Hand-over after Tuesday's visit to a parts maker. They want a low driverless transport robot with a flat load deck, to replace trolleys between stores and assembly.

The load is 300 kg, mostly stacks of 600 x 400 mm crates. Crates are slid on by hand, so nothing may stick up, and the deck may be at most 300 mm high. Nobody centres a stack: allow 140 mm before or behind the middle of the free deck.

- Aisles: it turns on the spot within 1.1 m and passes a 650 mm gate. Length at most 950 mm. One conveyor leaves 1,300 mm of headroom.
- Floor: indoor concrete with humps and dips of 10 mm, and one 3 % ramp.
- Speed: at least 1.1 m/s laden. People walk everywhere, so it must stop within 2 m on the level. ISO 3691-4 applies, and people must see it from every side.
- Shift: 6 h laden, moving at about 1 m/s for half of the time.
- Their docks stay: 24 V class, 10 A, sprung contacts at 86 and 103.5 mm above the floor, infrared beacon at about 150 mm. The robot backs in.
- Operators give orders standing, and will lean on whatever they tap with 150 N. A dead robot is pushed by hand, laden, with up to 300 N.
- A blown fuse must not mean unloading the deck.
- Empty mass at most 80 kg, the limit of their maintenance table.

We expect 200 a year, at a works cost of EUR 7,500. We are a sheet-metal and machine shop: no single tool may cost more than EUR 5,000, and two fitters do all the assembly.

The designer's answer:

**What the floor and the load ask**

I work the drives and wheel loads at 373 kg: 300 kg of load and 73 kg of robot, the top of my estimate of 65 to 73 kg. With 2 % rolling resistance, rolling takes 73 N, the 3 % ramp 110 N and a start at 0.4 m/s² 149 N, together 332 N. Stopping at 0.6 m/s² takes 224 N. The tyres must find that grip with the stack 140 mm off centre, and on a floor that is not flat.

**Turning inside 1.1 m**

Two drive wheels at one end and casters at the other are simple. With the axle 300 mm behind the middle, though, the nose would sweep a circle of about 1.5 m. So the drive wheels stand near the middle, 20 mm behind it, and steer by their speed difference. Casters stand 260 mm before and behind them. The farthest point is then the end of the front safety edge, 487 mm from the turning centre, which makes a 0.97 m circle.

**Keeping the drive tyres down, empty and laden**

Six wheels fixed to one frame would lift the drive tyres in the first dip. Sprung drive wheels follow the floor, but their force is fixed. Starting on the ramp at 0.4 m/s² and a friction of 0.6 needs 277 N on each tyre, and two such springs would leave only about 160 N of the empty robot's 716 N on four casters.

So each side has a rocker that carries the drive wheel in front and the rear caster behind. Its pivot is 200 mm behind the axle. Running forward, the caster touches the floor 88 mm behind the pivot, so the tyre takes 88/288, or 31 %, of what the payload puts on the pivot. An empty robot has about 200 N on each tyre. A centred load adds 192 N, and a load 140 mm forward adds 46 N. In reverse the casters swing round and the share falls to 14 %, which slow docking can accept.

A spring of 5.1 N/mm, pressed 19 mm, puts 97 N on the rocker's front end and keeps an empty tyre working. Rubber buffers stop the swing at 4 degrees up and 3 down, a hump of 16 mm or a dip of 12.

The pivot shaft is 30 mm C45 steel and passes through both side frames and a block inside each. With the load at its rear limit one rocker's tyre carries 540 N, 140.5 mm outside the block's middle, and its caster 860 N, at 118.5 mm. Taken wholly by the shaft, that is 178 Nm, or about 87 MPa beside the locating screw's hole. The hole is on the compressed side, and three times that stress still stays below C45's yield of 305 MPa.

**Drives that leave room for the battery**

Each motor gives 0.8 Nm at 3,000 rpm. Through 20:1 at 90 % the wheel gets 14.4 Nm rated and 28.8 Nm peak. A ramp start at 0.4 m/s² would need 332 N x 0.08 m / 2 = 13.3 Nm. A 160 mm wheel at 150 rpm runs at 1.26 m/s.

A motor with brake and encoder is 139 mm long. Two of them in line with the wheels would fill 278 of the 352 mm between the rockers, before any gearbox. A right-angle gearbox turns each motor lengthwise and leaves 203 mm between the side frames for a 156 mm battery. The motor slopes up 22.5 degrees to pass over the pivot shaft; lying level, it would hit the shaft and hang 50 mm above the floor.

The wheel runs on two 6204 bearings. At 540 N on the tyre the outer one carries 540 x 46/14 = 1,770 N. A side force at a friction of 0.6 adds 540 x 0.6 x 80/14 = 1,850 N, and the sum stays well below its static rating of about 6.5 kN.

**A low box of folded steel**

At 200 a year, laser-cut and folded sheet needs no press tools. The base and caster beam are 3 mm S235. Side frames, cross beams and stringers are 2.5 mm, and the covers are 1.2 mm DC01. The frame is welded, then powder coated.

The deck is 5 mm aluminium 5052. A full stack on 600 x 400 mm presses with 0.012 MPa; over the 203 mm between the side frames that gives about 15 MPa, against a yield of at least 160 MPa. Steel of that thickness would add nearly 11 kg and take a 73 kg robot past the 80 kg limit. All deck screws are countersunk. Four of them go into the cross beams and close the box, so the frame must never be loaded with the deck loose.

The rockers are milled from 6061 flat bar. A casting would need a pattern and still have to be machined for bearings and pivot. The hubs are turned, and the polyurethane tyre is moulded onto them in one small two-part mould. The casters are bought, rated 250 kg each. Their hard, crowned treads swing round more easily than flat, soft ones.

**Seeing people at the price**

Two safety scanners on opposite corners would see all round, but they double one of the dearest parts. I fit one 270 degree scanner in the middle of the nose, looking out through a 38 mm slot that runs back along both sides. A safety edge on the bumper backs it up. The price of this choice is a rear with only an ultrasonic sensor as an aid, so reverse is held to 0.15 m/s, where the laden robot carries 4 J. It could still crush a leg against the dock, so the rear needs a sprung bumper across its width that carries the charging bars and stops the robot when pressed. It must yield by 64 mm, 19 mm for braking and 45 mm for 0.3 s of reaction, yet hold against the dock's sprung contacts; its springs, guides and switches have to be worked out for both. The scanner is also blind close beside the rear half, whose corners swing out 164 mm in a turn on the spot, so that half needs safety edges along its sides.

A lamp wraps round each corner. Stops are controlled: the motors brake, and the holding brakes close at standstill.

**Mast, push handle and dock**

A 55 x 30 x 2 mm tube carries a tilted touch screen, with its top edge at 1,147 mm for the conveyor. A hoop handle is welded to both its sides. A push of 300 N, 540 mm above the deck, is 162 Nm; the plain tube alone would see 51 MPa at deck level, and at most about 80 MPa beside the cable hole below, against 235 MPa for S235. Leaning on the screen gives less, about 104 Nm. A button behind the screen releases the brakes, and hand levers under the skirt do so without power.

The mast stands at the rear, where the operator's place and the dock coincide. Copper bars at the two contact heights stand 13 mm out from the rear face and meet the dock first.

**Power and cables**

Rolling at 1 m/s takes 73 W, or about 105 W from the pack at 70 % efficiency. For half of the time, plus 85 W for controls, that is close to 140 W. A 25.6 V, 40 Ah lithium iron phosphate pack, used to 85 %, lasts 1,024 x 0.85 / 140 = 6.2 h.

Fuses and breaker sit behind a hatch in the left cover, within reach under a loaded deck. Cables cross the side frames in grommets. The motor leads hang in loops that swing with the rockers, and the screen's lead runs inside the mast.

**Building and servicing it**

The coated frame gets its front casters, pivot blocks and shaft, then the mast and most of the electrics. Rockers are built on the bench and slid onto the shaft. The springs go in slack, and a screw then presses each one down, so no fitter fights a loaded spring. Wheels, battery, driver, nose, covers and deck follow. A wheel comes off sideways once its side cover is off; the battery needs the deck off.

**Check against the brief**

- Payload 300 kg: deck, pivot shaft and casters met on an even floor; the welded frame to be load tested. The front casters carry about 1,390 N each at the forward limit, of 2,450 N allowed.
- Load 140 mm off centre: met on the level; the geometry allows 160 mm.
- Flush deck at most 300 mm high: met, 270 mm.
- Turning in 1.1 m: met for the space, 0.97 m, or about 1.0 m with the rear bumper; swinging the casters round with the load forward, where the tyres have little grip to spare, to be tested.
- Gate 650 mm: met, 553 mm over the hatch screws; side edges as deep as the front one would make it 598 mm.
- Length 950 mm: met, 837 mm from safety edge to charging bars; the rear bumper's travel makes it 901 mm.
- Headroom 1,300 mm: met, 1,147 mm.
- Humps and dips of 10 mm: met where both drive tyres cross them together, 16 and 12 mm; under one side only, not met, as 10 mm under one front caster lifts its corner by as much. The front casters need a common beam that rocks about its middle. Its stops, the deck's lean on them and its room under the scanner's slot, now 2 mm, have to be worked out; the deck may rise by 30 mm.
- 3 % ramp: to be tested. With the load forward each tyre has 246 N, short of the 277 N for a start at 0.4 m/s². So the driver starts at 0.1 m/s² there: 220 N in all needs 184 N on each tyre.
- Speed 1.1 m/s: met, 1.26 m/s.
- Stop within 2 m: to be tested. Braking takes 1.32 m, and 0.3 s of reaction adds 0.38 m.
- ISO 3691-4: not met until the rear bumper and side edges are in; then to be tested, above all reversing without a scanner.
- Visible from every side: met, by four corner lamps.
- 6 h shift: to be tested; estimate 6.2 h with a new pack. An aged one falls short, so a larger pack or charging between runs has to be worked out. Non-stop at top speed it is about 4 h.
- Dock: contact heights met, 86 and 103.5 mm; beacon met, sensor at 153.5 mm; 10 A met, behind a 15 A fuse. Whether the docks reach the pack's 29.2 V must be asked; docking to be tested.
- 300 N push and 150 N lean: tube met; the bolted foot, the screen's glass, and the effort of pushing against the gearboxes, to be tested.
- Fuses with the load on: met.
- Mass 80 kg: estimate 65 to 73 kg, to be weighed. The parts still missing must fit into the last 7 kg.
- Cost and tool limit: not costed; both, and two fitters' hours for 200 a year, are to be settled before release. One scanner, folded sheet, milled rockers and bought casters serve them.

Weak spots remain. Nothing equalises across the robot, so a floor twisted by 2 mm or more puts it on three corners. A heavy load at the deck's rear end tips the body 3 degrees onto its lower stops, so the deck needs painted load limits, not drawn yet; and a pull of about 85 N on the handle of the empty, braked robot begins to lift its nose. On a clear floor its tyres slip before it goes over backwards. With the rear casters 0.205 m behind the centre of gravity and 0.232 m behind the tyres, tipping 65 kg takes 638 x 0.205 / 0.81 = 161 N; at 110 N the tyres still carry (638 x 0.205 - 110 x 0.81) / 0.232 = 180 N, and at a friction of 0.6 hold only 108 N. Against a sill the casters can't roll away and it could tip, so a yellow sign on the mast, just above the handle, says not to pull it back over one. A sign can't hold it: the rear bumper also needs a skid against tipping. Laden, it crosses a sharp sill only with a run-up; if the buyer has such sills, it needs larger front casters.

The model that follows has neither the rear bumper, the side edges nor the rocking caster beam yet. It can't be released for building until all three are in.

design.py (build123d, millimetres) builds the pieces and their assembly, and ends with product, the parts list, where each made piece names the folder of its shop programs. Its other words: bodies: what moves as one, the first standing still; joins: how the copies of a body hold; joints: a tree, each at 0 in the pose drawn; stops: copies that meet at the end of a range; couples: gears, screws, belts and cables; rolls: how it runs on the floor; springs: their two ends; cables: drawn only; order: each copy with the way it comes from, and how far; show: about six seconds of the product at work; along: threaded on before the wire is fixed; carries: the load of its use; yearly: how many are made in a year; spec: the ratings, loads, sizes and flows of such a product; drives: what moves each axis; tools: tool points with their payload; unit: two parts of one bought reducer or screw. Part 1 of 3:

FILE: design.py
"""Industrial transport robot: a 300 kg deck carrier on two front casters and two rockers, each with a drive wheel and a rear caster.

x runs across, y along the deck (mast at -y, lidar at +y), z up from the floor.
"""

import math
from functools import cache

from build123d import *


# ---- Body
WIDTH, LENGTH, CHAMFER = 550, 800, 55
SKIRT_Z, DECK_Z = 80, 270
DECK_T, COVER_T = 5, 1.2
COVER_R, COVER_FLANGE = 1.5, 24
SEAM, GAP = 0.4, 1  # between two cut pieces; beside a welded or bought one
SIDE_X, END_Y = WIDTH / 2, LENGTH / 2
END_X, SIDE_Y = SIDE_X - CHAMFER, END_Y - CHAMFER
WING = CHAMFER * math.sqrt(2)
TOP_Z = DECK_Z - DECK_T
EDGE_SCREW_IN, EDGE_SCREW_Y = 13, 190
BEAM_SCREW_X, BEAM_Y = 168, (-310, 255)
SINK = 2.24  # head of an ISO 10642 screw, in diameters
SLOT_Z, SLOT_Y, SLOT_APEX = (117, 155), 78, 45
SLOT_LINE = 355  # the slot's walls lie on |x| + y = 355, clear of a 270 degree scan
LIGHT_Z, LIGHT_H, LIGHT_RUN = 205, 18, 50
LENS_SCREW, LENS_THREAD, LED_SCREW, LED_BOARD = (14, 26.5), 8, 46, (100, 16)
LENS_DEPTH, LENS_HEEL = (LIGHT_RUN - GAP / 2) / math.sqrt(2), 2
LENS_BACK = LENS_DEPTH + LENS_HEEL
WINDOW_Z, WINDOW, WINDOW_SCREWS = 153.5, (68, 29), (82, 44)
PANE = (94, 56, 2)
TAB_W, TAB_Z, TAB_R = 104, 45, 16
BLOCK, BLOCK_R, BLOCK_Z = (70, 38, 10), 2, 96
BAR, BAR_Y, BAR_PROUD = (70, 10, 10), (7.5, -10), 3
BAR_SEAT, GROOVE_W = BLOCK[2] + BAR_PROUD - BAR[2], BAR[1] + 0.2
BAR_SCREW_X, BAR_THREAD, BLOCK_SCREW, BLOCK_THREAD, LUG_T = 16, 6.6, (30, -1.25), 7.6, 1.5
SLEEVE_D, SLEEVE_HOLE = 7, 7.2  # copper sleeves take the screws' force and the current from lug to bar
SONAR, SONAR_Z, SONAR_SCREW, EYE_X = (46, 20), 65, (36, -7), 10
STAY_SCREW_Z = 211
HATCH, HATCH_WINDOW, HATCH_AT, HATCH_SCREW = (132, 88), (100, 76), (150, 206), 58  # in the left cover, before breaker and fuses
SAFETY_EDGE, SAFETY_EDGE_Z, SAFETY_EDGE_LEAD = (400, 28, 24), 98, 70  # on the bumper
CHARGE_AT, CHARGE_D, PILOT_AT = (-66, 182), 20, -5  # socket in the brow for a hand charger, (x, z), and its pilot contact

# ---- Mast, handle and head
MAST_W, MAST_D, MAST_TOP = 55, 30, 1003
MAST_WALL, MAST_R, MAST_Z = 2, 3, 186
MAST_Y = -END_Y + COVER_T + MAST_D / 2
GUSSET_W, GUSSET_H, GUSSET_T = 30.5, 83, 1.5
GUSSET_ANGLE = math.degrees(math.atan2(GUSSET_W, GUSSET_H))
HANDLE_D, HANDLE_X, HANDLE_Z, HANDLE_R = 28, 165, 810, 42
HANDLE_WALL = 2
FOOT_X, FOOT_Y, FOOT_SCREW = 185, -345, (113, -355)
STOP_AT, ANTENNA_AT = (85, -383.5), (-85, -385)
ANTENNA_TURN = 200  # the stub swivels, and is set so that the charging bars meet the dock first
BUTTON_AT, BUTTON_HOLE = (125, STOP_AT[1]), 16.2  # power on the right, reset on the left
EAR, EAR_Z, EAR_BOLT_PITCH = (30, 50, 8), 213, 26
EAR_BOLT_X = (MAST_W + EAR[0]) / 2
MAST_PORT = 20
HEAD_W, HEAD_H, HEAD_D, HEAD_R, HEAD_TILT = 240, 170, 39, 25, 33
HEAD_T, HEAD_BACK_T, MAST_INSET, NECK_T, NECK_PORT_Z = 1.5, 3, 2.5, 5, -12
GLASS, PANEL = (178, 112), (154, 86)
VESA, SCREEN_D = 75, HEAD_D - NECK_T
HEAD_SCREWS = [(s * (HEAD_W / 2 - 11), HEAD_H / 2 + y) for s in (1, -1) for y in (-45, 45)]
RELEASE_AT = (65, 16)  # brake release button, in the head's back under the fingers
SIGN, SIGN_Z = (45, 90, 1), 890  # on the mast's rear face, just above the handle

# ---- Frame
BASE_T, FRAME_T, SMALL_T = 3, 2.5, 2
BASE_Z = SKIRT_Z + COVER_T
FLOOR_Z = BASE_Z + BASE_T
SILL_X, SILL_Y, SILL_Z = 272.5, 340, 113
FRAME_X, FRAME_FRONT, FRAME_NOSE, FRAME_FLANGE, FLANGE_REAR = 104, 236, 372, 22, -205
BEAM_X, BEAM_W, BEAM_H = 245, 40, 30
SOCKET_X, SOCKET_FLANGE, SOCKET_T = 175, 34, 5
SOCKET_Y = MAST_Y + MAST_D / 2
PORTS, PORT_D = [(-143, 234), (254, 185), (288, 212)], 34  # grommet holes in each side frame, (y, z); only the first, for the motor's leads, opens on a wheel well
LOOM_PORT, LOOM_PORT_D, BOARD_PORT = (63, 209), 56, (96, 144)  # before the bulkheads; the last in the right frame only
VENT, VENT_Y, FILTER = (130, 20), (-345, 340), (146, 34)  # air for the middle bay comes through the base and two foam mats
BULKHEAD_T, BULKHEAD_Y, BULKHEAD_STEP = 1.5, (30, 68), 166  # it shuts a wheel well off from the electrics, and steps forward round rocker and tyre
BULKHEAD_PORT, BULKHEAD_PORT_D = (118, 249), 16  # (x, z)
CARRIER_X, CARRIER_Z, CARRIER_STRIPS, CARRIER_W = 186, 160, (12, 18), 40  # plate for the fuses, before the left bulkhead
ARCH_W, ARCH_Z, ARCH_ROOF, ARCH_FLAP, ARCH_SCREW = 50, 182, 96, 38, (30, 252)  # over each drive wheel
LEDGE_Y, LEDGE_W = 318, 24  # the sensor bracket lies on a ledge of each frame
BEAM_Z = TOP_Z - BEAM_H

# ---- Casters
CASTER_X, CASTER_REACH, CASTER_D, CASTER_W, CASTER_TURN = 210, 260, 75, 32, 35
CASTER_H, CASTER_TRAIL, CASTER_PLATE, CASTER_BOLTS = 104, 28, (95, 70, 4), (75, 45)
CASTER_EDGE = 3  # radius on each side of the tread's crown
SEAT_W, SEAT_X = 106, 266  # the front casters' beam
SEAT_Z = CASTER_H + BASE_T
TAIL_SEAT, TAIL_SCREW_Y = (100, 66, 10), 18  # plate between a rear caster and its rocker

# ---- Drive units; lengths along the axle count outward from the middle of the tyre
DRIVE_X, DRIVE_Y, WHEEL_D, WHEEL_W, HUB_D = 232, -20, 160, 40, 140
AXLE_Z = WHEEL_D / 2
HUB_WEB, HUB_RECESS, HUB_PILOT, HUB_PCD = (9, 15), 126, 25, 42
RIM = [(HUB_D, 0), (HUB_D, 4), (146, 7)]  # (diameter, depth from each face): a crown keys the tyre
FLANGE_D, FLANGE_T, SHOULDER_D = 56, 10, 27
BEARING = (20, 47, 14)  # 6204
BEARING_OUT = -25
BEARING_IN = BEARING_OUT - 2 * BEARING[2]
STUB_D, STUB_END, KEY, KEY_AT, KEY_DEPTH = 18, -93, (6, 25), -74, 3.5  # key DIN 6885 A
ROCKER_IN, ROCKER_OUT, BOSS_R, LIP_D = -56, -22, 43, 41
GEARBOX, GEAR_PCD, RATIO, MOTOR_SLOPE = 64, 70, 20, 22.5
MOTOR, MOTOR_FACE, MOTOR_ENDS = 60, 112, (75, 113, 139)  # 60 mm servo flange; stator, brake, encoder
MOTOR_AXIS = ROCKER_IN - GEARBOX / 2
MOTOR_PLUGS = {"motor": (58, 12), "lever": (94, 4), "encoder": (126, 8)}  # from the flange, height
LEVER_AT, LEVER_L = 107, 72  # the brake's hand lever passes behind the pivot shaft and reaches below the skirt

# ---- Rockers: each shares the load on its pivot between drive wheel and rear caster
# With 300 kg in the middle of the clear deck a side's tyre carries 395 N, its front caster 910 N and its rear caster 525 N; empty, 200, 70 and 90 N.
# A heavy load's centre belongs within 160 before or behind the clear deck's middle. That zone ends 87 before the pivot, and all along it a braking tyre keeps 245 N or more.
PIVOT_REACH, PIVOT_Z = 200, 110  # behind the axle and over the floor
SWING = (-3, 4)  # degrees: the tyres follow a dip of 12 mm and a hump of 16, and keep to the floor while either pair of casters stands on a step of 20
PIVOT_BLOCK, PIVOT_BORE, PIVOT_BOLT_Y, SHAFT_THREAD = (76, 42, 20), 30.05, 28, 12  # inside each side frame
PIVOT_Y, PIVOT_BLOCK_X = DRIVE_Y - PIVOT_REACH, FRAME_X - FRAME_T - PIVOT_BLOCK[2] / 2
SHAFT_D, JOURNAL_D, END_PLAY, END_WASHER, END_THREAD = 30, 25, 0.2, (34, 3), 17
BUSH_D, BUSH_L, BUSH_FLANGE = 28, 16.5, (35, 1.5)  # ISO 3547 flanged bush 25 x 28
ROCKER_TOP, PIVOT_BOSS, BELLY_SLOPE, BEAK_Y, BEAK_L, BEAK_Z = 135, 20, 15, 45, 17, 119  # the beak lies between spring and lower buffer
ROCKER_FACES = (DRIVE_X + ROCKER_IN, DRIVE_X + ROCKER_OUT)
ROCKER_X, TAIL_Y, TAIL_Z = sum(ROCKER_FACES) / 2, DRIVE_Y - CASTER_REACH, CASTER_H + TAIL_SEAT[2]
SHOULDER_X, SHAFT_END = ROCKER_FACES[0] - BUSH_FLANGE[1] - END_PLAY / 2, ROCKER_FACES[1] + BUSH_FLANGE[1] + END_PLAY / 2
POST_FLATS, POST_L, BUFFER, BUFFER_X = 27, 65, (30, 20), 190
SPRING_WIRE, SPRING_D, SPRING_COILS, SPRING_FREE, SPRING_L = 2.8, 24.5, 12, 93, 74  # 5.1 N/mm, 97 N on the beak, which adds 105 N to the tyre's load
SPRING_POCKET, CAP_FLANGE, CAP_SPIGOT, SPRING_SCREW_L = (26, 4), (26, 4), (18, 14), 40
SPRING_Z = ROCKER_TOP - SPRING_POCKET[1]
WELL = [(-331, 280), (-331, 246), (-341, 236), (-341, 150), (-275, 150), (-275, 108), (28, 108), (28, 207), (66, 207), (66, 280)]  # (y, x), open to the side

# ---- Electrics
BATTERY, BATTERY_Y, BATTERY_STOP = (156, 230, 170), 40, (120, 12)  # eight upright prismatic cells under their protection board
STRAP_W, STRAP_T, STRAP_FOOT = 70, 1.5, 24
FOAM, FOAM_Y, FOAM_T, FOAM_GAP = (64, 30), 93, 5, 3.5  # squeezed by 30 %
RAIL_Y, RAIL_L, RAIL_SCREW_X, MODULE_H = -285, 180, 60, 68
SERVICE_AT, SERVICE_L, SERVICE_SCREW = (HATCH_AT[0], 209), 100, 24  # upright rail on the fuse carrier, behind the hatch
MODULES = {"End bracket": 9.5, "Contactor": 27, "Precharge relay": 18, "Terminal block": 18, "Speed monitor": 22.5, "Safety relay": 45,
           "Fuse": 27, "Breaker": 18, "Control fuse": 8, "Charge fuse": 8, "Charge relay": 18}  # widths
SWITCHGEAR = ["End bracket-1", "Contactor-1", "Contactor-2", "Precharge relay-1", "Terminal block-1", "Speed monitor-1", "Safety relay-1", "End bracket-2"]
FUSEGEAR = ["End bracket-3", "Fuse-1", "Breaker-1", "Control fuse-1", "Charge fuse-1", "Charge relay-1", "End bracket-4"]
MODULE_X = {}
for row in (SWITCHGEAR, FUSEGEAR):
    pitches = [MODULES[copy[:-2]] + 0.2 for copy in row]
    MODULE_X |= {copy: sum(pitches[:k]) + (pitches[k] - sum(pitches)) / 2 for k, copy in enumerate(row)}
LANE_X, LANE_Z, LANE_PITCH, LOOM_X = 91, 168, 6, 88  # cables run forward under the frames' flanges, beside the battery's way out
SADDLE, SADDLES = (20, 46), [(-68, 150), (12, 150), (130, 150), (-68, 207), (12, 207)]  # (y, z)
CLIP, CLIP_Y, CLIP_Z = (15, 10), (-190, -50), 250
DRIVER, DRIVER_Y, DRIVER_SCREWS = (124, 97, 31), -153, (136, 76)
RESISTOR, RESISTOR_AT, RESISTOR_SCREW, RESISTOR_TAG = (50, 14, 15), (-140, 108), (19.85, 10.7), 33  # inside each side frame, which takes its heat
CONVERTER, CONVERTER_Y, CONVERTER_SCREW = (110, 50, 36), 218, 60
COMPUTER, COMPUTER_AT, COMPUTER_SCREWS = (110, 96, 38), (165, 209), (124, 60)
ROUTER = (110, 96, 24)
USB_A, USB_C, RJ45, TERMINAL, SMA, PLUG_L = (14.5, 7), (9, 4), (16, 13.5), (12, 9), (8, 8), 45  # sockets, and the straight room for a plug
COMPUTER_SOCKETS = {"can": (-1, -18, 10, TERMINAL), "dock": (-1, 0, 10, USB_A), "screen": (-1, 18, 10, USB_C),  # rear or front end, above the middle, off the frame
                    "imu": (-1, -18, 26, USB_A), "speaker": (-1, 0, 26, TERMINAL), "data": (-1, 18, 26, TERMINAL),
                    "lidar": (1, -8, 10, RJ45), "router": (1, 12, 10, RJ45), "camera": (1, -8, 26, USB_A), "power": (1, 12, 26, TERMINAL)}
ROUTER_SOCKETS = {"antenna": (-1, 41, 8, SMA), "power": (1, -8, 12, TERMINAL), "computer": (1, 12, 12, RJ45)}
SOCKET_END = COMPUTER[0] / 2 + 2
BOARD, BOARD_AT, BOARD_SCREWS, STANDOFF_L, PCB_T = (90, 80), (226, 205), (82, 72), 10, 1.6  # upright before the right bulkhead, (x, z)
BOARD_PLUGS = {"power": (-28, 32), "data": (-14, 32), "left lights": (0, 32), "relay": (14, 32), "right lights": (28, 32),
               "power button": (-24, -32), "stop state": (-8, -32), "sonar": (12, -32), "battery": (28, -32)}
LED_PLUG_X = 30
IMU_AT, IMU_SCREW = (136, 52), 19
SPEAKER_AT, SPEAKER_SCREWS = (144, 130), 42
LIDAR, LIDAR_Y, LIDAR_Z, LIDAR_D, LIDAR_SCREWS, LIDAR_PLUG_X = (80, 74), 360, 205, 52, (44, 22), 22
CAMERA, CAMERA_Y, CAMERA_SCREW_X = (124, 25, 25), 385, 47.5
BRACKET_X, BRACKET_REAR, BRACKET_LIP, BRACKET_SCREWS = 98, 314, 10, (180, 36)

SIDES = (1, -1)  # right, left
X, Y, Z = Vector(1, 0, 0), Vector(0, 1, 0), Vector(0, 0, 1)
CLEAR = {3: 3.4, 4: 4.5, 5: 5.5, 6: 6.6, 8: 9}
PITCH = {3: 0.5, 4: 0.7, 5: 0.8, 6: 1, 8: 1.25}
WIDE = {4: 5, 5: 6.2, 8: 10}  # holes over the threads of a welded part
CLINCH = {3: (4.2, 6.3, 1.5), 4: (5.4, 7.9, 2), 5: (6.4, 8.7, 2), 6: (8.7, 11, 4)}  # shank, body, height
WELD_NUT = {4: (6, 0.55, 9, 2.65), 8: (10.5, 0.9, 14, 5.6)}  # DIN 929: hole, collar, flats, height
CUT = Mode.SUBTRACT


# ---- Patterns and features
def grid(dx, dy, x=0, y=0):
    return [(x + i * dx / 2, y + j * dy / 2) for i in (1, -1) for j in (1, -1)]


def circle_of(d, count, start=0):
    turns = [math.radians(start + 360 * k / count) for k in range(count)]
    return [(d / 2 * math.cos(a), d / 2 * math.sin(a)) for a in turns]


def both_sides(points):
    """A right half, from the rear forward, closed by its mirror image."""
    return [*points, *[(-x, y) for x, y in reversed(points)]]


def outline(points, radius=0):
    with BuildSketch() as s:
        Polygon(*points, align=None)
        if radius:
            fillet(s.vertices(), radius)
    return s.sketch


def slab(w, h, radius=0, at=((0, 0),)):
    with BuildSketch() as s:
        with Locations(*at):
            RectangleRounded(w, h, radius) if radius else Rectangle(w, h)
    return s.sketch


def discs(d, at=((0, 0),)):
    with BuildSketch() as s:
        with Locations(*at):
            Circle(d / 2)
    return s.sketch


def strip(points, t, r):
    """Section of a folded sheet: the metal lies left of the line through points; r is the inside radius."""
    line = [Vector(*p) for p in points]
    ways = [(b - a).normalized() for a, b in zip(line, line[1:])]
    pairs = list(zip([ways[0], *ways], [*ways, ways[-1]]))
    back = [p + Z.cross(a + b) * (t / (1 + a.dot(b))) for p, (a, b) in zip(line, pairs)]
    with BuildSketch() as s:
        Polygon(*[(p.X, p.Y) for p in line + back[::-1]], align=None)
        for p, q, (a, b) in list(zip(line, back, pairs))[1:-1]:
            outer, inner = (p, q) if a.cross(b).Z > 0 else (q, p)
            fillet(s.vertices().sort_by_distance(outer)[0], r + t)
            fillet(s.vertices().sort_by_distance(inner)[0], r)
    return s.sketch


PLAN, ACROSS, ALONG = Plane.XY, Plane.XZ, Plane.YZ  # sketches in (x, y), (x, z) and (y, z)


def prism(sketch, plane, start, end, mode=Mode.ADD):
    """Extrudes a sketch between two stations; across the robot these are values of y."""
    if plane is ACROSS:
        start, end = -end, -start
    extrude(plane.offset(start) * sketch, amount=end - start, dir=plane.z_dir, mode=mode)


def turned(profile, mode=Mode.ADD):
    """Revolves (diameter, z) points about z."""
    revolve(Plane.XZ * outline([(d / 2, z) for d, z in profile]), Axis.Z, mode=mode)


def blind(plane, d, depth, at=((0, 0),)):
    """Tapped blind holes into the plane: thread to depth, then the tap drill and its point."""
    core, run = d - PITCH[d], depth + 2 * PITCH[d]
    section = outline([(0, 0), (d / 2, 0), (d / 2, -depth), (core / 2, -depth), (core / 2, -run), (0, -run - 0.3 * core)])
    for x, y in at:
        centre = plane.from_local_coords((x, y))
        revolve(Plane(centre, plane.x_dir, -plane.y_dir) * section, Axis(centre, plane.z_dir), mode=CUT)


def flange(a, b, inward, up, width, t, r):
    """Folds a wall's edge inward between the points a and b of its outer corner, with a relief at each end."""
    a, b, zone = Vector(a), Vector(b), r + t
    plane = Plane(a, inward, inward.cross(up))
    low, high = sorted((0, (b - a).dot(plane.z_dir)))
    prism(slab(t + 2, 2 * zone, at=[(t / 2, 0)]), plane, low, high, CUT)
    for station in (low - 1.25 * t, high):
        prism(slab(t + 2, 2 * (zone + t), at=[(t / 2, 0)]), plane, station, station + 1.25 * t, CUT)
    prism(strip([(width, 0), (0, 0), (0, -zone - 1)], t, r), plane, low, high)


def corner(sx, sy, z=0):
    """The middle of a chamfered corner: x along its face, y inward."""
    inward = Vector(-sx, -sy).normalized()
    return Plane((sx * (SIDE_X - CHAMFER / 2), sy * (END_Y - CHAMFER / 2), z), inward.cross(Z), Z)


def at(point, way=Z, x_dir=None):
    return Plane(origin=point, x_dir=x_dir, z_dir=way).location


CORNERS = [(1, -1), (-1, -1), (1, 1), (-1, 1)]
CASTERS = [(sx * CASTER_X, DRIVE_Y + sy * CASTER_REACH) for sx, sy in CORNERS]
FRONT_Y = DRIVE_Y + CASTER_REACH
POSTS = [(s * ROCKER_X, DRIVE_Y) for s in SIDES]
SPRINGS = [(s * ROCKER_X, BEAK_Y) for s in SIDES]
BUFFERS = [(s * BUFFER_X, BEAK_Y) for s in SIDES]
TAIL_SCREWS = [(s * ROCKER_X, TAIL_Y + e * TAIL_SCREW_Y) for s in SIDES for e in (-1, 1)]
PIVOT_BOLTS = [(PIVOT_Y + e * PIVOT_BOLT_Y, PIVOT_Z) for e in SIDES]
ARCH_SCREWS = [(DRIVE_Y + e * ARCH_SCREW[0], ARCH_SCREW[1]) for e in SIDES]
RESISTOR_SCREWS = [(e * RESISTOR_SCREW[0], e * RESISTOR_SCREW[1]) for e in SIDES]
BOARD_POINTS = grid(*BOARD_SCREWS[::-1], *BOARD_AT)
WING_SCREWS = [tuple(corner(*c).from_local_coords((e * (WING / 2 - EDGE_SCREW_IN), EDGE_SCREW_IN)))[:2] for c in CORNERS for e in SIDES]
SIDE_SCREWS = grid(WIDTH - 2 * EDGE_SCREW_IN, 2 * EDGE_SCREW_Y)
BEAM_SCREWS = [(s * BEAM_SCREW_X, y) for y in BEAM_Y for s in SIDES]
DECK_SCREWS = WING_SCREWS + SIDE_SCREWS + BEAM_SCREWS
FOOT_SCREWS = [(s * FOOT_SCREW[0], FOOT_SCREW[1]) for s in SIDES]
SILL_SCREWS = [(s * (SIDE_X - 18), y) for s in SIDES for y in (-338, 85, 165, 320)]
END_SCREWS = [(x, e * (END_Y - 14)) for e in (-1, 1) for x in (-185, -85, 85, 185)]
EAR_BOLTS = grid(2 * EAR_BOLT_X, EAR_BOLT_PITCH, 0, EAR_Z)
STRAP_END = BATTERY[1] / 2 + GAP + STRAP_T
STRAP_SCREWS = grid(44, 2 * (STRAP_END + STRAP_FOOT - 9))
STRAP_POINTS = [(x, BATTERY_Y + y) for x, y in STRAP_SCREWS]
RAIL_SCREWS = [(s * RAIL_SCREW_X, RAIL_Y) for s in SIDES]
SERVICE_SCREWS = [(SERVICE_AT[0], SERVICE_AT[1] + e * SERVICE_SCREW) for e in SIDES]
HATCH_SCREWS = [(HATCH_AT[0] + e * HATCH_SCREW, HATCH_AT[1]) for e in SIDES]
DRIVER_POINTS = grid(*DRIVER_SCREWS, 0, DRIVER_Y)
CONVERTER_POINTS = [(s * CONVERTER_SCREW, CONVERTER_Y) for s in SIDES]
BRACKET_POINTS = grid(*BRACKET_SCREWS, 0, (LEDGE_Y + FRAME_NOSE) / 2)
SAFETY_EDGE_SCREWS = [(x, 0) for x in (-150, -50, 50, 150)]
BAR_SCREWS = [(s * BAR_SCREW_X, y) for y in BAR_Y for s in SIDES]
LENS_SCREWS = [(s * LENS_SCREW[0], LENS_SCREW[1]) for s in SIDES]
VESA_POINTS = grid(VESA, VESA, 0, HEAD_H / 2)
PLAN_OUTLINE = both_sides([(END_X, -END_Y), (SIDE_X, -SIDE_Y), (SIDE_X, SIDE_Y), (END_X, END_Y)])


# ---- Welded frame
def make_base():
    flat = SILL_X - 2 * BASE_T - 1.5
    with BuildPart() as p:
        prism(strip([(-SILL_X, SILL_Z), (-SILL_X, BASE_Z), (SILL_X, BASE_Z), (SILL_X, SILL_Z)], BASE_T, BASE_T), ACROSS, WELL[-1][0], SILL_Y)
        ends = [(END_X - 3, 3 - END_Y), (flat, -SIDE_Y - 4), (flat, SIDE_Y + 4), (END_X - 3, END_Y - 3)]
        prism(outline(both_sides(ends)), PLAN, BASE_Z, FLOOR_Z)
        openings = [outline([(s * x, y) for y, x in WELL], 4) for s in SIDES]
        openings += [slab(CASTER_PLATE[0] + 5, SEAT_W - 12, 6, CASTERS[2:]), slab(96, 50, 6, [(0, -END_Y)])]  # front casters, charging leads
        openings += [slab(*VENT, 8, [(0, y) for y in VENT_Y]), discs(WELD_NUT[8][0], BUFFERS)]
        openings += [discs(4.5, [(SPEAKER_AT[0] + x, SPEAKER_AT[1] + y) for x, y in [(0, 0), *circle_of(16, 6), *circle_of(32, 12)]])]
        openings += [discs(CLINCH[5][0], STRAP_POINTS), discs(CLINCH[4][0], END_SCREWS + SILL_SCREWS + RAIL_SCREWS + DRIVER_POINTS)]
        openings += [discs(3, grid(SPEAKER_SCREWS, SPEAKER_SCREWS, *SPEAKER_AT) + [(IMU_AT[0] + s * IMU_SCREW, IMU_AT[1]) for s in SIDES])]
        for opening in openings:
            prism(opening, PLAN, BASE_Z, FLOOR_Z, CUT)
    return p.part


def make_caster_beam():
    half = SEAT_W / 2
    with BuildPart() as p:
        prism(strip([(half, FLOOR_Z), (half, SEAT_Z), (-half, SEAT_Z), (-half, FLOOR_Z)], BASE_T, BASE_T), ALONG, -SEAT_X, SEAT_X)
        for opening in (discs(WELD_NUT[8][0], [b for s in SIDES for b in grid(*CASTER_BOLTS, s * CASTER_X)]), discs(3, [(x, y - FRONT_Y) for x, y in CONVERTER_POINTS])):
            prism(opening, PLAN, CASTER_H, SEAT_Z, CUT)
    return p.part


def side_frame(side):
    inner, rear, foot = FRAME_X - FRAME_T, SOCKET_Y + SOCKET_T, FRONT_Y - (SEAT_W + GAP) / 2
    lip, ledge = TOP_Z - SOCKET_T, LIDAR_Z - FRAME_T
    edge = [(rear, FLOOR_Z), (foot, FLOOR_Z), (foot, SEAT_Z), (FRAME_FRONT, SEAT_Z), (FRAME_FRONT, SLOT_Z[1] + 5), (LEDGE_Y - 1.25 * FRAME_T, SLOT_Z[1] + 5),
            (LEDGE_Y - 1.25 * FRAME_T, ledge), (FRAME_NOSE, ledge), (FRAME_NOSE, TOP_Z), (BEAM_Y[0], TOP_Z), (BEAM_Y[0], lip), (rear + SOCKET_T, lip), (rear, lip - SOCKET_T)]
    with BuildPart() as p:
        prism(outline(edge), ALONG, inner, FRAME_X)
        flange((FRAME_X, FLANGE_REAR, TOP_Z), (FRAME_X, BEAM_Y[1] - 30, TOP_Z), -X, Z, FRAME_FLANGE, FRAME_T, FRAME_T)
        flange((FRAME_X, LEDGE_Y, ledge), (FRAME_X, FRAME_NOSE, ledge), -X, -Z, LEDGE_W, FRAME_T, FRAME_T)
        prism(discs(CLINCH[4][0], BRACKET_POINTS), PLAN, ledge, LIDAR_Z, CUT)
        openings = [slab(BEAM_W + GAP, 2 * BEAM_H, at=[(y, TOP_Z) for y in BEAM_Y]), discs(PORT_D, PORTS + [BOARD_PORT] * (side > 0)), discs(LOOM_PORT_D, [LOOM_PORT])]
        openings += [discs(SHAFT_D + SEAM, [(PIVOT_Y, PIVOT_Z)]), discs(CLEAR[8], PIVOT_BOLTS), discs(CLINCH[4][0], grid(*COMPUTER_SCREWS, *COMPUTER_AT))]
        openings += [discs(3, [(RESISTOR_AT[0] - side * y, RESISTOR_AT[1] + z) for y, z in RESISTOR_SCREWS])]
        for opening in openings:
            prism(opening, ALONG, inner, FRAME_X, CUT)
        if side < 0:
            mirror(about=Plane.YZ, mode=Mode.REPLACE)
    return p.part


def make_right_frame():
    return side_frame(1)


def make_left_frame():
    return side_frame(-1)


def make_cross_beam():
    half = BEAM_W / 2
    with BuildPart() as p:
        prism(strip([(half, -BEAM_H), (half, 0), (-half, 0), (-half, -BEAM_H)], FRAME_T, FRAME_T), ALONG, -BEAM_X, BEAM_X)
        prism(discs(CLINCH[5][0], [(s * BEAM_SCREW_X, 0) for s in SIDES]), PLAN, -FRAME_T, 0, CUT)
    return p.part


def make_stringer():
    """A channel from the rear cross beam to a bulkhead: it bears the deck, and holds a rocker's upper stop, its spring and the wheel arch."""
    half = BEAM_W / 2
    with BuildPart() as p:
        prism(strip([(-half, BEAM_H), (-half, 0), (half, 0), (half, BEAM_H)], FRAME_T, FRAME_T), ACROSS, BEAM_Y[0] + half, BULKHEAD_Y[1])
        for opening in (discs(CLEAR[8], [(0, DRIVE_Y)]), discs(CLINCH[6][0], [(0, BEAK_Y)])):
            prism(opening, PLAN, 0, FRAME_T, CUT)
        prism(discs(4, [(y, z - BEAM_Z) for y, z in ARCH_SCREWS]), ALONG, -half, half, CUT)  # in both walls, so that it fits either side
    return p.part


def bulkhead(side):
    (rear, front), sill = BULKHEAD_Y, SILL_X - BASE_T
    notches = [outline([(sill - BASE_T - GAP, FLOOR_Z), (sill, FLOOR_Z + BASE_T + GAP), (sill, SILL_Z + GAP), (SIDE_X, SILL_Z + GAP), (SIDE_X, FLOOR_Z)]),
               slab(2 * (COVER_FLANGE + GAP), 2 * (COVER_T + GAP), at=[(SIDE_X, TOP_Z)])]  # for the sill and the side cover's flange
    with BuildPart() as p:
        prism(strip([(FRAME_X, rear), (BULKHEAD_STEP, rear), (BULKHEAD_STEP, front), (SILL_X, front)], BULKHEAD_T, BULKHEAD_T), PLAN, FLOOR_Z, TOP_Z)
        for opening in (*notches, discs(BULKHEAD_PORT_D, [BULKHEAD_PORT]), *[discs(CLINCH[3][0], BOARD_POINTS)] * (side > 0)):
            prism(opening, ACROSS, rear, front + BULKHEAD_T, CUT)
        if side < 0:
            mirror(about=Plane.YZ, mode=Mode.REPLACE)
    return p.part


def make_right_bulkhead():
    return bulkhead(1)


def make_left_bulkhead():
    return bulkhead(-1)


def make_fuse_carrier():
    """From the left bulkhead to the front cross beam; cables, and a driver for the router's screws, pass between its two strips."""
    rear, front, half = BULKHEAD_Y[1] + BULKHEAD_T, BEAM_Y[1] - BEAM_W / 2, CARRIER_W / 2
    low, high, y = CARRIER_Z + CARRIER_STRIPS[0], TOP_Z - CARRIER_STRIPS[1], SERVICE_AT[0]
    with BuildPart() as p:
        prism(slab(front - rear, TOP_Z - CARRIER_Z, at=[((front + rear) / 2, (TOP_Z + CARRIER_Z) / 2)]), PLAN, 0, FRAME_T)
        for opening in (slab(2 * (y - half - rear), high - low, 6, [(rear, (high + low) / 2)]), slab(2 * (front - y - half), 2 * (high - CARRIER_Z), 6, [(front, CARRIER_Z)]),
                        discs(CLINCH[4][0], SERVICE_SCREWS)):
            prism(opening, PLAN, 0, FRAME_T, CUT)
    return p.part


def make_mast_socket():
    with BuildPart() as p:
        prism(strip([(SOCKET_Y + SOCKET_FLANGE, TOP_Z), (SOCKET_Y, TOP_Z), (SOCKET_Y, FLOOR_Z)], SOCKET_T, SOCKET_T), ALONG, -SOCKET_X, SOCKET_X)
        for opening in (discs(WIDE[8], EAR_BOLTS), discs(MAST_PORT, [(0, EAR_Z)]), slab(150, 76, 10, [(0, 132)])):
            prism(opening, ACROSS, SOCKET_Y, SOCKET_Y + SOCKET_T, CUT)
        prism(discs(5, FOOT_SCREWS), PLAN, TOP_Z - SOCKET_T, TOP_Z, CUT)
    return p.part


def make_battery_stop():
    with BuildPart() as p:
        prism(slab(*BATTERY_STOP, 1, [(0, BATTERY_STOP[1] / 2)]), PLAN, 0, BASE_T)
    return p.part


# ---- Deck and covers
def make_deck():
    with BuildPart() as p:
        prism(outline(PLAN_OUTLINE, COVER_R + COVER_T), PLAN, 0, DECK_T)
        prism(slab(2 * (FOOT_X + GAP), 2 * (END_Y + FOOT_Y + GAP), 2, [(0, -END_Y)]), PLAN, 0, DECK_T, CUT)
        with Locations(*[(x, y, DECK_T) for x, y in DECK_SCREWS]):  # flush heads, so that loads slide over them
            CounterSinkHole(CLEAR[5] / 2, SINK * 5 / 2, counter_sink_angle=90)
    return p.part


def end_wall(end, low, high):
    """An end face with its two chamfer wings."""
    line = [(-SIDE_X + SEAM, -SIDE_Y - SEAM), (-END_X, -END_Y), (END_X, -END_Y), (SIDE_X - SEAM, -SIDE_Y - SEAM)]
    prism(strip([(-end * x, -end * y) for x, y in line], COVER_T, COVER_R), PLAN, low, high)


def wing_tops(end):
    """Light openings, and the flanges that take the deck's corner screws."""
    for s in SIDES:
        prism(slab(2 * (CHAMFER + LIGHT_RUN), LIGHT_H + GAP, at=[(s * SIDE_X, LIGHT_Z)]), ACROSS, -END_Y, END_Y, CUT)
        wing = corner(s, end, TOP_Z)
        along = Vector(s, -end).normalized()
        flange(wing.origin - along * (WING / 2 - 5), wing.origin + along * (WING / 2 - SEAM * math.sqrt(2)), wing.y_dir, Z, COVER_FLANGE, COVER_T, COVER_R)
    prism(discs(CLINCH[5][0], WING_SCREWS), PLAN, TOP_Z - COVER_T, TOP_Z, CUT)


def end_hems(end, spans):
    for a, b in spans:
        flange((a, end * END_Y, SKIRT_Z), (b, end * END_Y, SKIRT_Z), -Y * end, -Z, COVER_FLANGE, COVER_T, COVER_R)
    prism(discs(WIDE[4], END_SCREWS), PLAN, SKIRT_Z, BASE_Z, CUT)


def make_rear_cover():
    face = (-END_Y, COVER_T - END_Y)
    with BuildPart() as p:
        end_wall(-1, SKIRT_Z, TOP_Z)
        prism(slab(TAB_W, 2 * (SKIRT_Z - TAB_Z), TAB_R, [(0, SKIRT_Z)]), ACROSS, *face)
        wing_tops(-1)
        end_hems(-1, [(-200, -62), (62, 200)])
        for opening in (slab(*WINDOW, 1.5, [(0, WINDOW_Z)]), discs(CLEAR[4], grid(*WINDOW_SCREWS, 0, WINDOW_Z)), discs(WIDE[4], [(0, STAY_SCREW_Z)]),
                        slab(48, 32, 3, [(0, BLOCK_Z + BLOCK_SCREW[1])]), slab(SONAR[0] + 0.6, SONAR[1] + 0.6, 4, [(0, SONAR_Z)]),
                        discs(CLEAR[3], [(s * x, z + dz) for s in SIDES for z, (x, dz) in ((BLOCK_Z, BLOCK_SCREW), (SONAR_Z, SONAR_SCREW))])):
            prism(opening, ACROSS, *face, CUT)
    return p.part


def side_cover(side):
    wall, half = (SIDE_X - COVER_T, SIDE_X), SIDE_Y - 1
    with BuildPart() as p:
        prism(slab(2 * half, TOP_Z - SKIRT_Z, at=[(0, (TOP_Z + SKIRT_Z) / 2)]), ALONG, *wall)
        flange((SIDE_X, -322, TOP_Z), (SIDE_X, 322, TOP_Z), -X, Z, COVER_FLANGE, COVER_T, COVER_R)
        flange((SIDE_X, -half, SKIRT_Z), (SIDE_X, half, SKIRT_Z), -X, -Z, COVER_FLANGE, COVER_T, COVER_R)
        prism(slab(2 * LIGHT_RUN, LIGHT_H + GAP, at=[(e * SIDE_Y, LIGHT_Z) for e in SIDES]), ALONG, *wall, CUT)
        prism(slab(2 * (SIDE_Y - SLOT_Y), SLOT_Z[1] - SLOT_Z[0], 2, [(SIDE_Y, sum(SLOT_Z) / 2)]), ALONG, *wall, CUT)
        prism(discs(CLINCH[5][0], SIDE_SCREWS), PLAN, TOP_Z - COVER_T, TOP_Z, CUT)
        wheels = [slab(40, WHEEL_D + 16, 4, [(SIDE_X - 35, DRIVE_Y)]), slab(40, 110, 4, [(SIDE_X - 35, FRONT_Y)]), slab(40, 90, 4, [(SIDE_X - 28, TAIL_Y)])]
        for opening in (discs(WIDE[4], SILL_SCREWS), *wheels):
            prism(opening, PLAN, SKIRT_Z, BASE_Z, CUT)
        if side < 0:
            for opening in (slab(*HATCH_WINDOW, 8, [HATCH_AT]), discs(CLINCH[4][0], HATCH_SCREWS)):
                prism(opening, ALONG, *wall, CUT)
            mirror(about=Plane.YZ, mode=Mode.REPLACE)
    return p.part


def make_right_cover():
    return side_cover(1)


def make_left_cover():
    return side_cover(-1)


def make_hatch():
    with BuildPart() as p:
        prism(slab(*HATCH, 8), PLAN, 0, COVER_T)
        prism(discs(WIDE[4], [(e * HATCH_SCREW, 0) for e in SIDES]), PLAN, 0, COVER_T, CUT)
    return p.part


def make_wheel_arch():
    """Hangs on a stringer's outer wall, at x = 0: a cheek, a roof over the tyre and a flap at each end."""
    half, zone, top = ARCH_ROOF / 2, COVER_R + COVER_T, ARCH_SCREW[1] + 8
    cheek = half - zone - COVER_T
    with BuildPart() as p:
        prism(strip([(-half - ARCH_FLAP, ARCH_Z - ARCH_FLAP), (-half, ARCH_Z), (half, ARCH_Z), (half + ARCH_FLAP, ARCH_Z - ARCH_FLAP)], COVER_T, COVER_R), ALONG, zone + COVER_T, ARCH_W)
        prism(strip([(0, top), (0, ARCH_Z), (ARCH_W, ARCH_Z)], COVER_T, COVER_R), ACROSS, -cheek, cheek)
        prism(discs(WIDE[4], [(y - DRIVE_Y, z) for y, z in ARCH_SCREWS]), ALONG, 0, COVER_T, CUT)
    return p.part


def make_air_filter():
    with BuildPart() as p:
        prism(slab(*FILTER, 4), PLAN, 0, FOAM_T)
    return p.part


def make_bumper():  # its wings carry on the slot's lower edge
    with BuildPart() as p:
        end_wall(1, SKIRT_Z, SLOT_Z[0])
        end_hems(1, [(-200, 200)])
        for opening in (discs(WIDE[4], [(x, SAFETY_EDGE_Z) for x, _ in SAFETY_EDGE_SCREWS]), discs(9, [(SAFETY_EDGE_LEAD, SAFETY_EDGE_Z)])):
            prism(opening, ACROSS, END_Y - COVER_T, END_Y, CUT)
    return p.part


def make_brow():  # its wings carry the front lights
    with BuildPart() as p:
        end_wall(1, SLOT_Z[1], TOP_Z)
        wing_tops(1)
        for s in SIDES:
            flange((s * 106, END_Y, TOP_Z), (s * 194, END_Y, TOP_Z), -Y, Z, COVER_FLANGE, COVER_T, COVER_R)
        prism(slab(CAMERA[0] - 10, 18, 8, [(0, LIDAR_Z + SMALL_T + CAMERA[2] / 2)]), ACROSS, END_Y - COVER_T, END_Y, CUT)  # camera window
        prism(discs(CHARGE_D + 0.3, [CHARGE_AT]), ACROSS, END_Y - COVER_T, END_Y, CUT)
    return p.part


def slot_sheet():
    """Outline of the lidar slot's floor and roof: inside the covers, and 6 mm behind the slot's wall."""
    x, y, shift, line = SIDE_X - COVER_T - SEAM, END_Y - COVER_T, COVER_T * math.sqrt(2), SLOT_LINE - 9
    reach = SIDE_X + SIDE_Y - shift
    return outline(both_sides([(SLOT_APEX - 3, line - SLOT_APEX + 3), (x, line - x), (x, reach - x), (reach - y, y)]), COVER_R + 0.5)


def make_slot_floor():
    with BuildPart() as p:
        prism(slot_sheet(), PLAN, 0, COVER_T)
    return p.part


def make_slot_roof():
    with BuildPart() as p:
        prism(slot_sheet(), PLAN, 0, COVER_T)
        prism(discs(LIDAR_D + 4, [(0, LIDAR_Y)]), PLAN, 0, COVER_T, CUT)
    return p.part


def make_slot_wall():
    x = SIDE_X - COVER_T - SEAM
    with BuildPart() as p:
        prism(strip(both_sides([(x, SLOT_LINE - x), (SLOT_APEX, SLOT_LINE - SLOT_APEX)]), COVER_T, COVER_R), PLAN, 0, SLOT_Z[1] - SLOT_Z[0])
    return p.part


# ---- Corner lights: x along the chamfer, y inward
def make_light_lens():
    tip = WING / 2 + LENS_DEPTH
    with BuildPart() as p:
        edge = [(WING / 2, 0), (tip, LENS_DEPTH), (tip - LENS_HEEL, LENS_BACK)]
        prism(outline(both_sides(edge), 1), PLAN, -LIGHT_H / 2, LIGHT_H / 2)
        prism(slab(80, 6, 1, [(0, LENS_BACK)]), PLAN, -LIGHT_H, LIGHT_H, CUT)  # room for the LEDs
        prism(discs(CLEAR[3], LENS_SCREWS), PLAN, -LIGHT_H, LIGHT_H, CUT)
        blind(Plane((0, LENS_BACK, 0), X, Y), 3, LENS_THREAD, [(s * LED_SCREW, 0) for s in SIDES])
    return p.part


def make_light_bracket():  # spot welded inside the cover
    with BuildPart() as p:
        prism(strip([(LENS_SCREW[1] + 6, 0), (COVER_T, 0), (COVER_T, -22)], SMALL_T, SMALL_T), ALONG, -22, 22)
        prism(discs(CLINCH[3][0], LENS_SCREWS), PLAN, -SMALL_T, 0, CUT)
    return p.part


def circuit_board(size, holes):
    with BuildPart() as p:
        prism(slab(*size), PLAN, 0, PCB_T)
        prism(discs(3.2, holes), PLAN, 0, PCB_T, CUT)
    return p.part


def make_light_board():
    return circuit_board(LED_BOARD, [(s * LED_SCREW, 0) for s in SIDES])


def make_signal_board():
    return circuit_board(BOARD, grid(*BOARD_SCREWS))


# ---- Fittings of the rear cover: z points out of its face
def make_window_pane():
    with BuildPart() as p:
        prism(slab(*PANE[:2], 3), PLAN, 0, PANE[2])
        prism(discs(CLEAR[4], grid(*WINDOW_SCREWS)), PLAN, 0, PANE[2], CUT)
    return p.part


def make_contact_block():
    with BuildPart() as p:
        prism(slab(*BLOCK[:2], BLOCK_R), PLAN, 0, BLOCK[2])
        prism(slab(BLOCK[0] + 2, GROOVE_W, at=[(0, y) for y in BAR_Y]), PLAN, BAR_SEAT, BLOCK[2], CUT)
        prism(discs(SLEEVE_HOLE, BAR_SCREWS), PLAN, 0, BAR_SEAT, CUT)
        blind(Plane((0, 0, 0), X, -Z), 3, BLOCK_THREAD, [(s * BLOCK_SCREW[0], -BLOCK_SCREW[1]) for s in SIDES])
    return p.part


def make_contact_bar():
    with BuildPart() as p:
        prism(slab(*BAR[1:], 1, [(0, BAR[2] / 2)]), ALONG, -BAR[0] / 2, BAR[0] / 2)
        blind(Plane((0, 0, 0), X, -Z), 4, BAR_THREAD, [(s * BAR_SCREW_X, 0) for s in SIDES])
    return p.part


# ---- Mast and handle
MAST_CUT = MAST_TOP - MAST_D / 2 * math.tan(math.radians(HEAD_TILT))  # height of the slanted end, on the tube's axis


def make_mast():
    with BuildPart() as p:
        prism(slab(MAST_W, MAST_D, MAST_R), PLAN, MAST_Z, MAST_TOP + 5)
        prism(slab(MAST_W - 2 * MAST_WALL, MAST_D - 2 * MAST_WALL, MAST_R - MAST_WALL), PLAN, MAST_Z, MAST_TOP + 5, CUT)
        split(bisect_by=Plane((0, 0, MAST_CUT), X, Z.rotate(Axis.X, -HEAD_TILT)), keep=Keep.BOTTOM)
        prism(discs(MAST_PORT, [(0, EAR_Z)]), ACROSS, 0, MAST_D, CUT)  # the screen's lead
        prism(discs(WELD_NUT[4][0], [(0, STAY_SCREW_Z)]), ACROSS, -MAST_D, 0, CUT)
    return p.part


def make_handle():
    """One half of the hoop, from its foot to the side of the mast."""
    rise, reach = HANDLE_Z - DECK_Z, HANDLE_X - MAST_W / 2
    with BuildPart() as p:
        with BuildLine() as path:
            FilletPolyline((0, 0, 0), (0, 0, rise), (-reach, 0, rise), radius=HANDLE_R)
        with BuildSketch():
            Circle(HANDLE_D / 2)
            Circle(HANDLE_D / 2 - HANDLE_WALL, mode=CUT)
        sweep(path=path.line)
    return p.part


def make_gusset():
    """A folded wedge: x runs down its slope from the apex, its cheeks hang to -z."""
    slope, zone, half = math.hypot(GUSSET_W, GUSSET_H), 2 * GUSSET_T, MAST_D / 2
    lean = GUSSET_W / GUSSET_H
    top, foot, heel = zone / lean, slope - zone * lean, (GUSSET_H ** 2 / slope, -GUSSET_W * GUSSET_H / slope)
    with BuildPart() as p:
        prism(strip([(half, -zone - 1), (half, 0), (-half, 0), (-half, -zone - 1)], GUSSET_T, GUSSET_T), ALONG, top, foot)
        prism(slab(slope * 2, 2, at=[(0, -zone - 1)]), ACROSS, -half, half, CUT)
        prism(slab(2 * (top - GUSSET_T / lean), MAST_D - 2 * zone - 1, at=[(top, 0)]), PLAN, -GUSSET_T, 0)
        for y in (-half, half - GUSSET_T):
            prism(outline([(top, -zone), heel, (foot, -zone)]), ACROSS, y, y + GUSSET_T)
    return p.part


def make_foot_plate():
    with BuildPart() as p:
        prism(slab(2 * FOOT_X, END_Y + FOOT_Y, 2, [(0, (FOOT_Y - END_Y) / 2)]), PLAN, 0, DECK_T)
        for opening in (slab(MAST_W + SEAM, 2 * (END_Y + SOCKET_Y), at=[(0, -END_Y)]), discs(22.3, [STOP_AT]),  # IEC 60947-5-1 D22
                        discs(BUTTON_HOLE, [(s * BUTTON_AT[0], BUTTON_AT[1]) for s in SIDES]), discs(6.5, [ANTENNA_AT]),
                        discs(WIDE[5], FOOT_SCREWS), discs(7, [(s * HANDLE_X, MAST_Y) for s in SIDES])):  # vents of the handle
            prism(opening, PLAN, 0, DECK_T, CUT)
    return p.part


def make_mast_ear():
    with BuildPart() as p:
        prism(slab(*EAR[:2], 1), PLAN, 0, EAR[2])
        prism(discs(8, [(0, e * EAR_BOLT_PITCH / 2) for e in SIDES]), PLAN, 0, EAR[2], CUT)
    return p.part


# ---- Head: y up its face from the lower edge, z out of the screen
def make_mast_plate():
    with BuildPart() as p:
        prism(strip([(0, -MAST_INSET), (0, -HEAD_D), (30, -HEAD_D)], NECK_T, NECK_T), ALONG, -MAST_W / 2, MAST_W / 2)
        prism(slab(VESA + 21, 112, 8, [(0, HEAD_H / 2 - 6)]), PLAN, -HEAD_D, NECK_T - HEAD_D)
        prism(discs(CLEAR[4], VESA_POINTS), PLAN, -HEAD_D, 0, CUT)  # VESA 75
        prism(discs(48, [(0, HEAD_H / 2)]), PLAN, -HEAD_D, 0, CUT)
        prism(slab(20, 2 * (6 - NECK_PORT_Z), 5), ACROSS, 0, NECK_T, CUT)  # notch for the screen's lead
    return p.part


def make_head_face():
    middle = [(0, HEAD_H / 2)]
    with BuildPart() as p:
        prism(slab(HEAD_W, HEAD_H, HEAD_R, middle), PLAN, -HEAD_T, 0)
        prism(slab(GLASS[0] + GAP, GLASS[1] + GAP, 2.5, middle), PLAN, -HEAD_T, 0, CUT)
    return p.part

def make_head_band():
    """The head's rim, open where the mast enters."""
    x = HEAD_W / 2
    with BuildPart() as p:
        prism(strip(both_sides([((MAST_W + GAP) / 2, 0), (x, 0), (x, HEAD_H)]), HEAD_T, HEAD_R - HEAD_T), PLAN, -HEAD_D, -HEAD_T)
        for s in SIDES:
            flange((s * x, HEAD_R + 5, -HEAD_D), (s * x, HEAD_H - HEAD_R - 5, -HEAD_D), -X * s, -Z, 18, HEAD_T, HEAD_T)
        prism(discs(CLINCH[3][0], HEAD_SCREWS), PLAN, -HEAD_D, HEAD_T - HEAD_D, CUT)
    return p.part


def make_head_back():
    with BuildPart() as p:
        prism(slab(HEAD_W, HEAD_H, HEAD_R, [(0, HEAD_H / 2)]), PLAN, 0, HEAD_BACK_T)
        for opening in (discs(CLEAR[3], HEAD_SCREWS), discs(CLEAR[4], VESA_POINTS), discs(BUTTON_HOLE, [RELEASE_AT]),
                        slab(34, 3, 1.4, [(s * 78, 100 + 8 * k) for s in SIDES for k in range(4)])):
            prism(opening, PLAN, 0, HEAD_BACK_T, CUT)
    return p.part


# ---- Wheels: z is the axle, outward
def rim_line():
    return [*[(d, z - WHEEL_W / 2) for d, z in RIM], *[(d, WHEEL_W / 2 - z) for d, z in reversed(RIM)]]


def make_hub():
    half, (inner, outer) = WHEEL_W / 2, HUB_WEB
    with BuildPart() as p:
        turned([(HUB_PILOT + 1, inner), (HUB_RECESS, inner), (HUB_RECESS, 1 - half), (HUB_RECESS + 2, -half), *rim_line(),
                (HUB_RECESS, half), (HUB_RECESS - 2 * (half - outer), outer), (HUB_PILOT, outer), (HUB_PILOT, inner + 0.5)])
        prism(discs(CLEAR[6], circle_of(HUB_PCD, 6)), PLAN, inner, outer, CUT)
    return p.part


def make_tyre():
    with BuildPart() as p:
        Cylinder(WHEEL_D / 2, WHEEL_W)
        fillet(p.edges().filter_by(GeomType.CIRCLE), 5)
        turned([(0, -WHEEL_W / 2), *rim_line(), (0, WHEEL_W / 2)], CUT)
    return p.part


PILOT_D, SEAT_D, STUB_FIT = HUB_PILOT - 0.04, BEARING[0] + 0.01, STUB_D - 0.03  # slip, k5, slip
AXLE_OUTER = [(PILOT_D - 1, HUB_WEB[1] + 1), (PILOT_D, HUB_WEB[1] + 0.5), (PILOT_D, HUB_WEB[0]), (FLANGE_D - 1, HUB_WEB[0]), (FLANGE_D, HUB_WEB[0] - 0.5)]
AXLE_INNER = [(STUB_FIT - 2, STUB_END), (STUB_FIT, STUB_END + 1), (STUB_FIT, BEARING_IN + 1), (SEAT_D - 1, BEARING_IN + 1), (SEAT_D, BEARING_IN + 1.5), (SEAT_D, BEARING_OUT),
              (SHOULDER_D, BEARING_OUT), (SHOULDER_D, HUB_WEB[0] - FLANGE_T), (FLANGE_D - 1, HUB_WEB[0] - FLANGE_T), (FLANGE_D, HUB_WEB[0] - FLANGE_T + 0.5)]
AXLE_THREAD = 17


def make_axle():
    with BuildPart() as p:
        turned([(0, STUB_END), *AXLE_INNER, *AXLE_OUTER[::-1], (0, AXLE_OUTER[0][1])])
        prism(discs(6, circle_of(HUB_PCD, 6)), PLAN, HUB_WEB[0] - FLANGE_T, HUB_WEB[0], CUT)
        blind(Plane((0, 0, STUB_END), X, -Z), 6, AXLE_THREAD)
        with BuildSketch(Plane.YZ.offset(STUB_D / 2 - KEY_DEPTH)):
            with Locations((0, KEY_AT)):
                SlotOverall(KEY[1], KEY[0], rotation=90)
        extrude(amount=KEY[0], mode=CUT)
    return p.part


# ---- Suspension
GEAR_SCREWS = [(DRIVE_Y + y, AXLE_Z + z) for y, z in circle_of(GEAR_PCD, 4, 45 - MOTOR_SLOPE)]
GEAR_SEAT = ROCKER_IN + 20


def rocker_outline():
    """Side view: a tail over the rear caster, a boss round the pivot, a belly that slopes to the axle's boss, and a beak."""
    slope = math.radians(BELLY_SLOPE)
    end, heel, nose, tip = TAIL_Y - TAIL_SEAT[1] / 2, PIVOT_Y - PIVOT_BOSS, DRIVE_Y + BOSS_R, BEAK_Y + BEAK_L
    belly = PIVOT_Z - PIVOT_BOSS * (1 / math.cos(slope) - math.tan(slope))
    corners = {(tip, ROCKER_TOP): 2, (end, ROCKER_TOP): 4, (end, TAIL_Z): 2, (heel, TAIL_Z): 6.5, (heel, belly): 16,
               (nose, belly - (nose - heel) * math.tan(slope)): BOSS_R, (nose, BEAK_Z): 6.5, (tip, BEAK_Z): 2}
    with BuildSketch() as s:
        Polygon(*corners, align=None)
        for point, radius in corners.items():
            fillet(s.vertices().sort_by_distance(point)[0], radius)
    return s.sketch


def rocker_window():
    return outline([(PIVOT_Y + y, ROCKER_TOP + z) for y, z in ((35, -14), (35, -40), (148, -70), (148, -14))], 9)


def bore(centre, profile):
    """Cuts (diameter, x) points, revolved about a line across the robot through (y, z)."""
    y, z = centre
    revolve(PLAN.offset(z) * outline([(x, y + d / 2) for d, x in profile]), Axis((0, y, z), X), mode=CUT)


def rocker(side):
    inner, outer = ROCKER_FACES
    seat = DRIVE_X + BEARING_OUT
    with BuildPart() as p:
        prism(rocker_outline(), ALONG, inner, outer)
        prism(rocker_window(), ALONG, inner, outer, CUT)
        bore((DRIVE_Y, AXLE_Z), [(0, inner), (BEARING[1] + 1, inner), (BEARING[1], inner + 0.5), (BEARING[1], seat), (LIP_D, seat), (LIP_D, outer), (0, outer)])
        bore((PIVOT_Y, PIVOT_Z), [(0, inner), (BUSH_D + 2, inner), (BUSH_D, inner + 1), (BUSH_D, outer - 1), (BUSH_D + 2, outer), (0, outer)])
        prism(discs(CLEAR[5], GEAR_SCREWS), ALONG, inner, outer, CUT)
        prism(discs(10, GEAR_SCREWS), ALONG, DRIVE_X + GEAR_SEAT, outer, CUT)
        prism(discs(CLEAR[8], TAIL_SCREWS[:2]), PLAN, TAIL_Z, ROCKER_TOP, CUT)
        prism(discs(SPRING_POCKET[0], SPRINGS[:1]), PLAN, SPRING_Z, ROCKER_TOP, CUT)
        if side < 0:
            mirror(about=Plane.YZ, mode=Mode.REPLACE)
    return p.part


def make_right_rocker():
    return rocker(1)


def make_left_rocker():
    return rocker(-1)


def make_caster_seat():
    with BuildPart() as p:
        prism(slab(*TAIL_SEAT[:2], 8), PLAN, 0, TAIL_SEAT[2])
        prism(discs(8, grid(*CASTER_BOLTS) + [(ROCKER_X - CASTER_X, e * TAIL_SCREW_Y) for e in SIDES]), PLAN, 0, TAIL_SEAT[2], CUT)
    return p.part


JOURNAL_FIT = JOURNAL_D - 0.04  # f7, ground
JOURNAL = [(JOURNAL_FIT - 2, SHAFT_END), (JOURNAL_FIT, SHAFT_END - 1), (JOURNAL_FIT, SHOULDER_X), (SHAFT_D, SHOULDER_X)]


def make_pivot_shaft():
    """On z; the two screws that locate it go in from +x."""
    with BuildPart() as p:
        turned([(0, SHAFT_END), *JOURNAL, *[(d, -z) for d, z in reversed(JOURNAL)], (0, -SHAFT_END)])
        for s in SIDES:
            blind(Plane((0, 0, s * SHAFT_END), X, Z * s), 8, END_THREAD)
        blind(ALONG.offset(SHAFT_D / 2), 6, SHAFT_THREAD, [(0, s * PIVOT_BLOCK_X) for s in SIDES])
    return p.part


def make_pivot_block():
    """Its bore lies on z; a screw from +y draws the shaft against the side that bears the load."""
    length, height, t = PIVOT_BLOCK
    with BuildPart() as p:
        prism(slab(length, height, 3), PLAN, 0, t)
        turned([(0, 0), (PIVOT_BORE + 1, 0), (PIVOT_BORE, 0.5), (PIVOT_BORE, t - 0.5), (PIVOT_BORE + 1, t), (0, t)], CUT)
        prism(discs(8, [(e * PIVOT_BOLT_Y, 0) for e in SIDES]), PLAN, 0, t, CUT)
        prism(discs(CLEAR[6], [(0, t / 2)]), ACROSS, 0, height / 2, CUT)
    return p.part


def ring(outer, inner, height):
    with BuildPart() as p:
        turned([(inner, 0), (outer, 0), (outer, height), (inner, height)])
    return p.part


def make_end_washer():
    return ring(END_WASHER[0], 8.4, END_WASHER[1])


def make_post():
    """Hangs from a stringer and carries a buffer; a spanner holds its flats."""
    with BuildPart() as p:
        with BuildSketch():
            RegularPolygon(POST_FLATS / 2, 6, major_radius=False)
        extrude(amount=POST_L)
        turned([(0, 0), (POST_FLATS - 1, 0), (POST_FLATS + 5, 3), (POST_FLATS + 5, POST_L - 3), (POST_FLATS - 1, POST_L), (0, POST_L)], Mode.INTERSECT)
        blind(Plane.XY.offset(POST_L), 8, END_THREAD)
        blind(Plane((0, 0, 0), X, -Z), 8, END_THREAD)
    return p.part


def make_spring():
    return ring(SPRING_D, SPRING_D - 2 * SPRING_WIRE, SPRING_L)


CAP_FLOOR = BEAM_Z + FRAME_T - SPRING_SCREW_L - SPRING_Z - SPRING_L
CAP_OUTSIDE = [(CAP_SPIGOT[0] - 2, -CAP_SPIGOT[1]), (CAP_SPIGOT[0], 1 - CAP_SPIGOT[1]), (CAP_SPIGOT[0], 0), (CAP_FLANGE[0], 0), CAP_FLANGE]


def make_spring_cap():
    """It goes in with the spring slack; a screw through the stringer then presses it down."""
    return revolved([(0, -CAP_SPIGOT[1]), *CAP_OUTSIDE, (6.5, CAP_FLANGE[1]), (6.5, CAP_FLOOR), (0, CAP_FLOOR)])


# ---- Holders
STRAP_H = BATTERY[2] + FOAM_GAP + STRAP_T
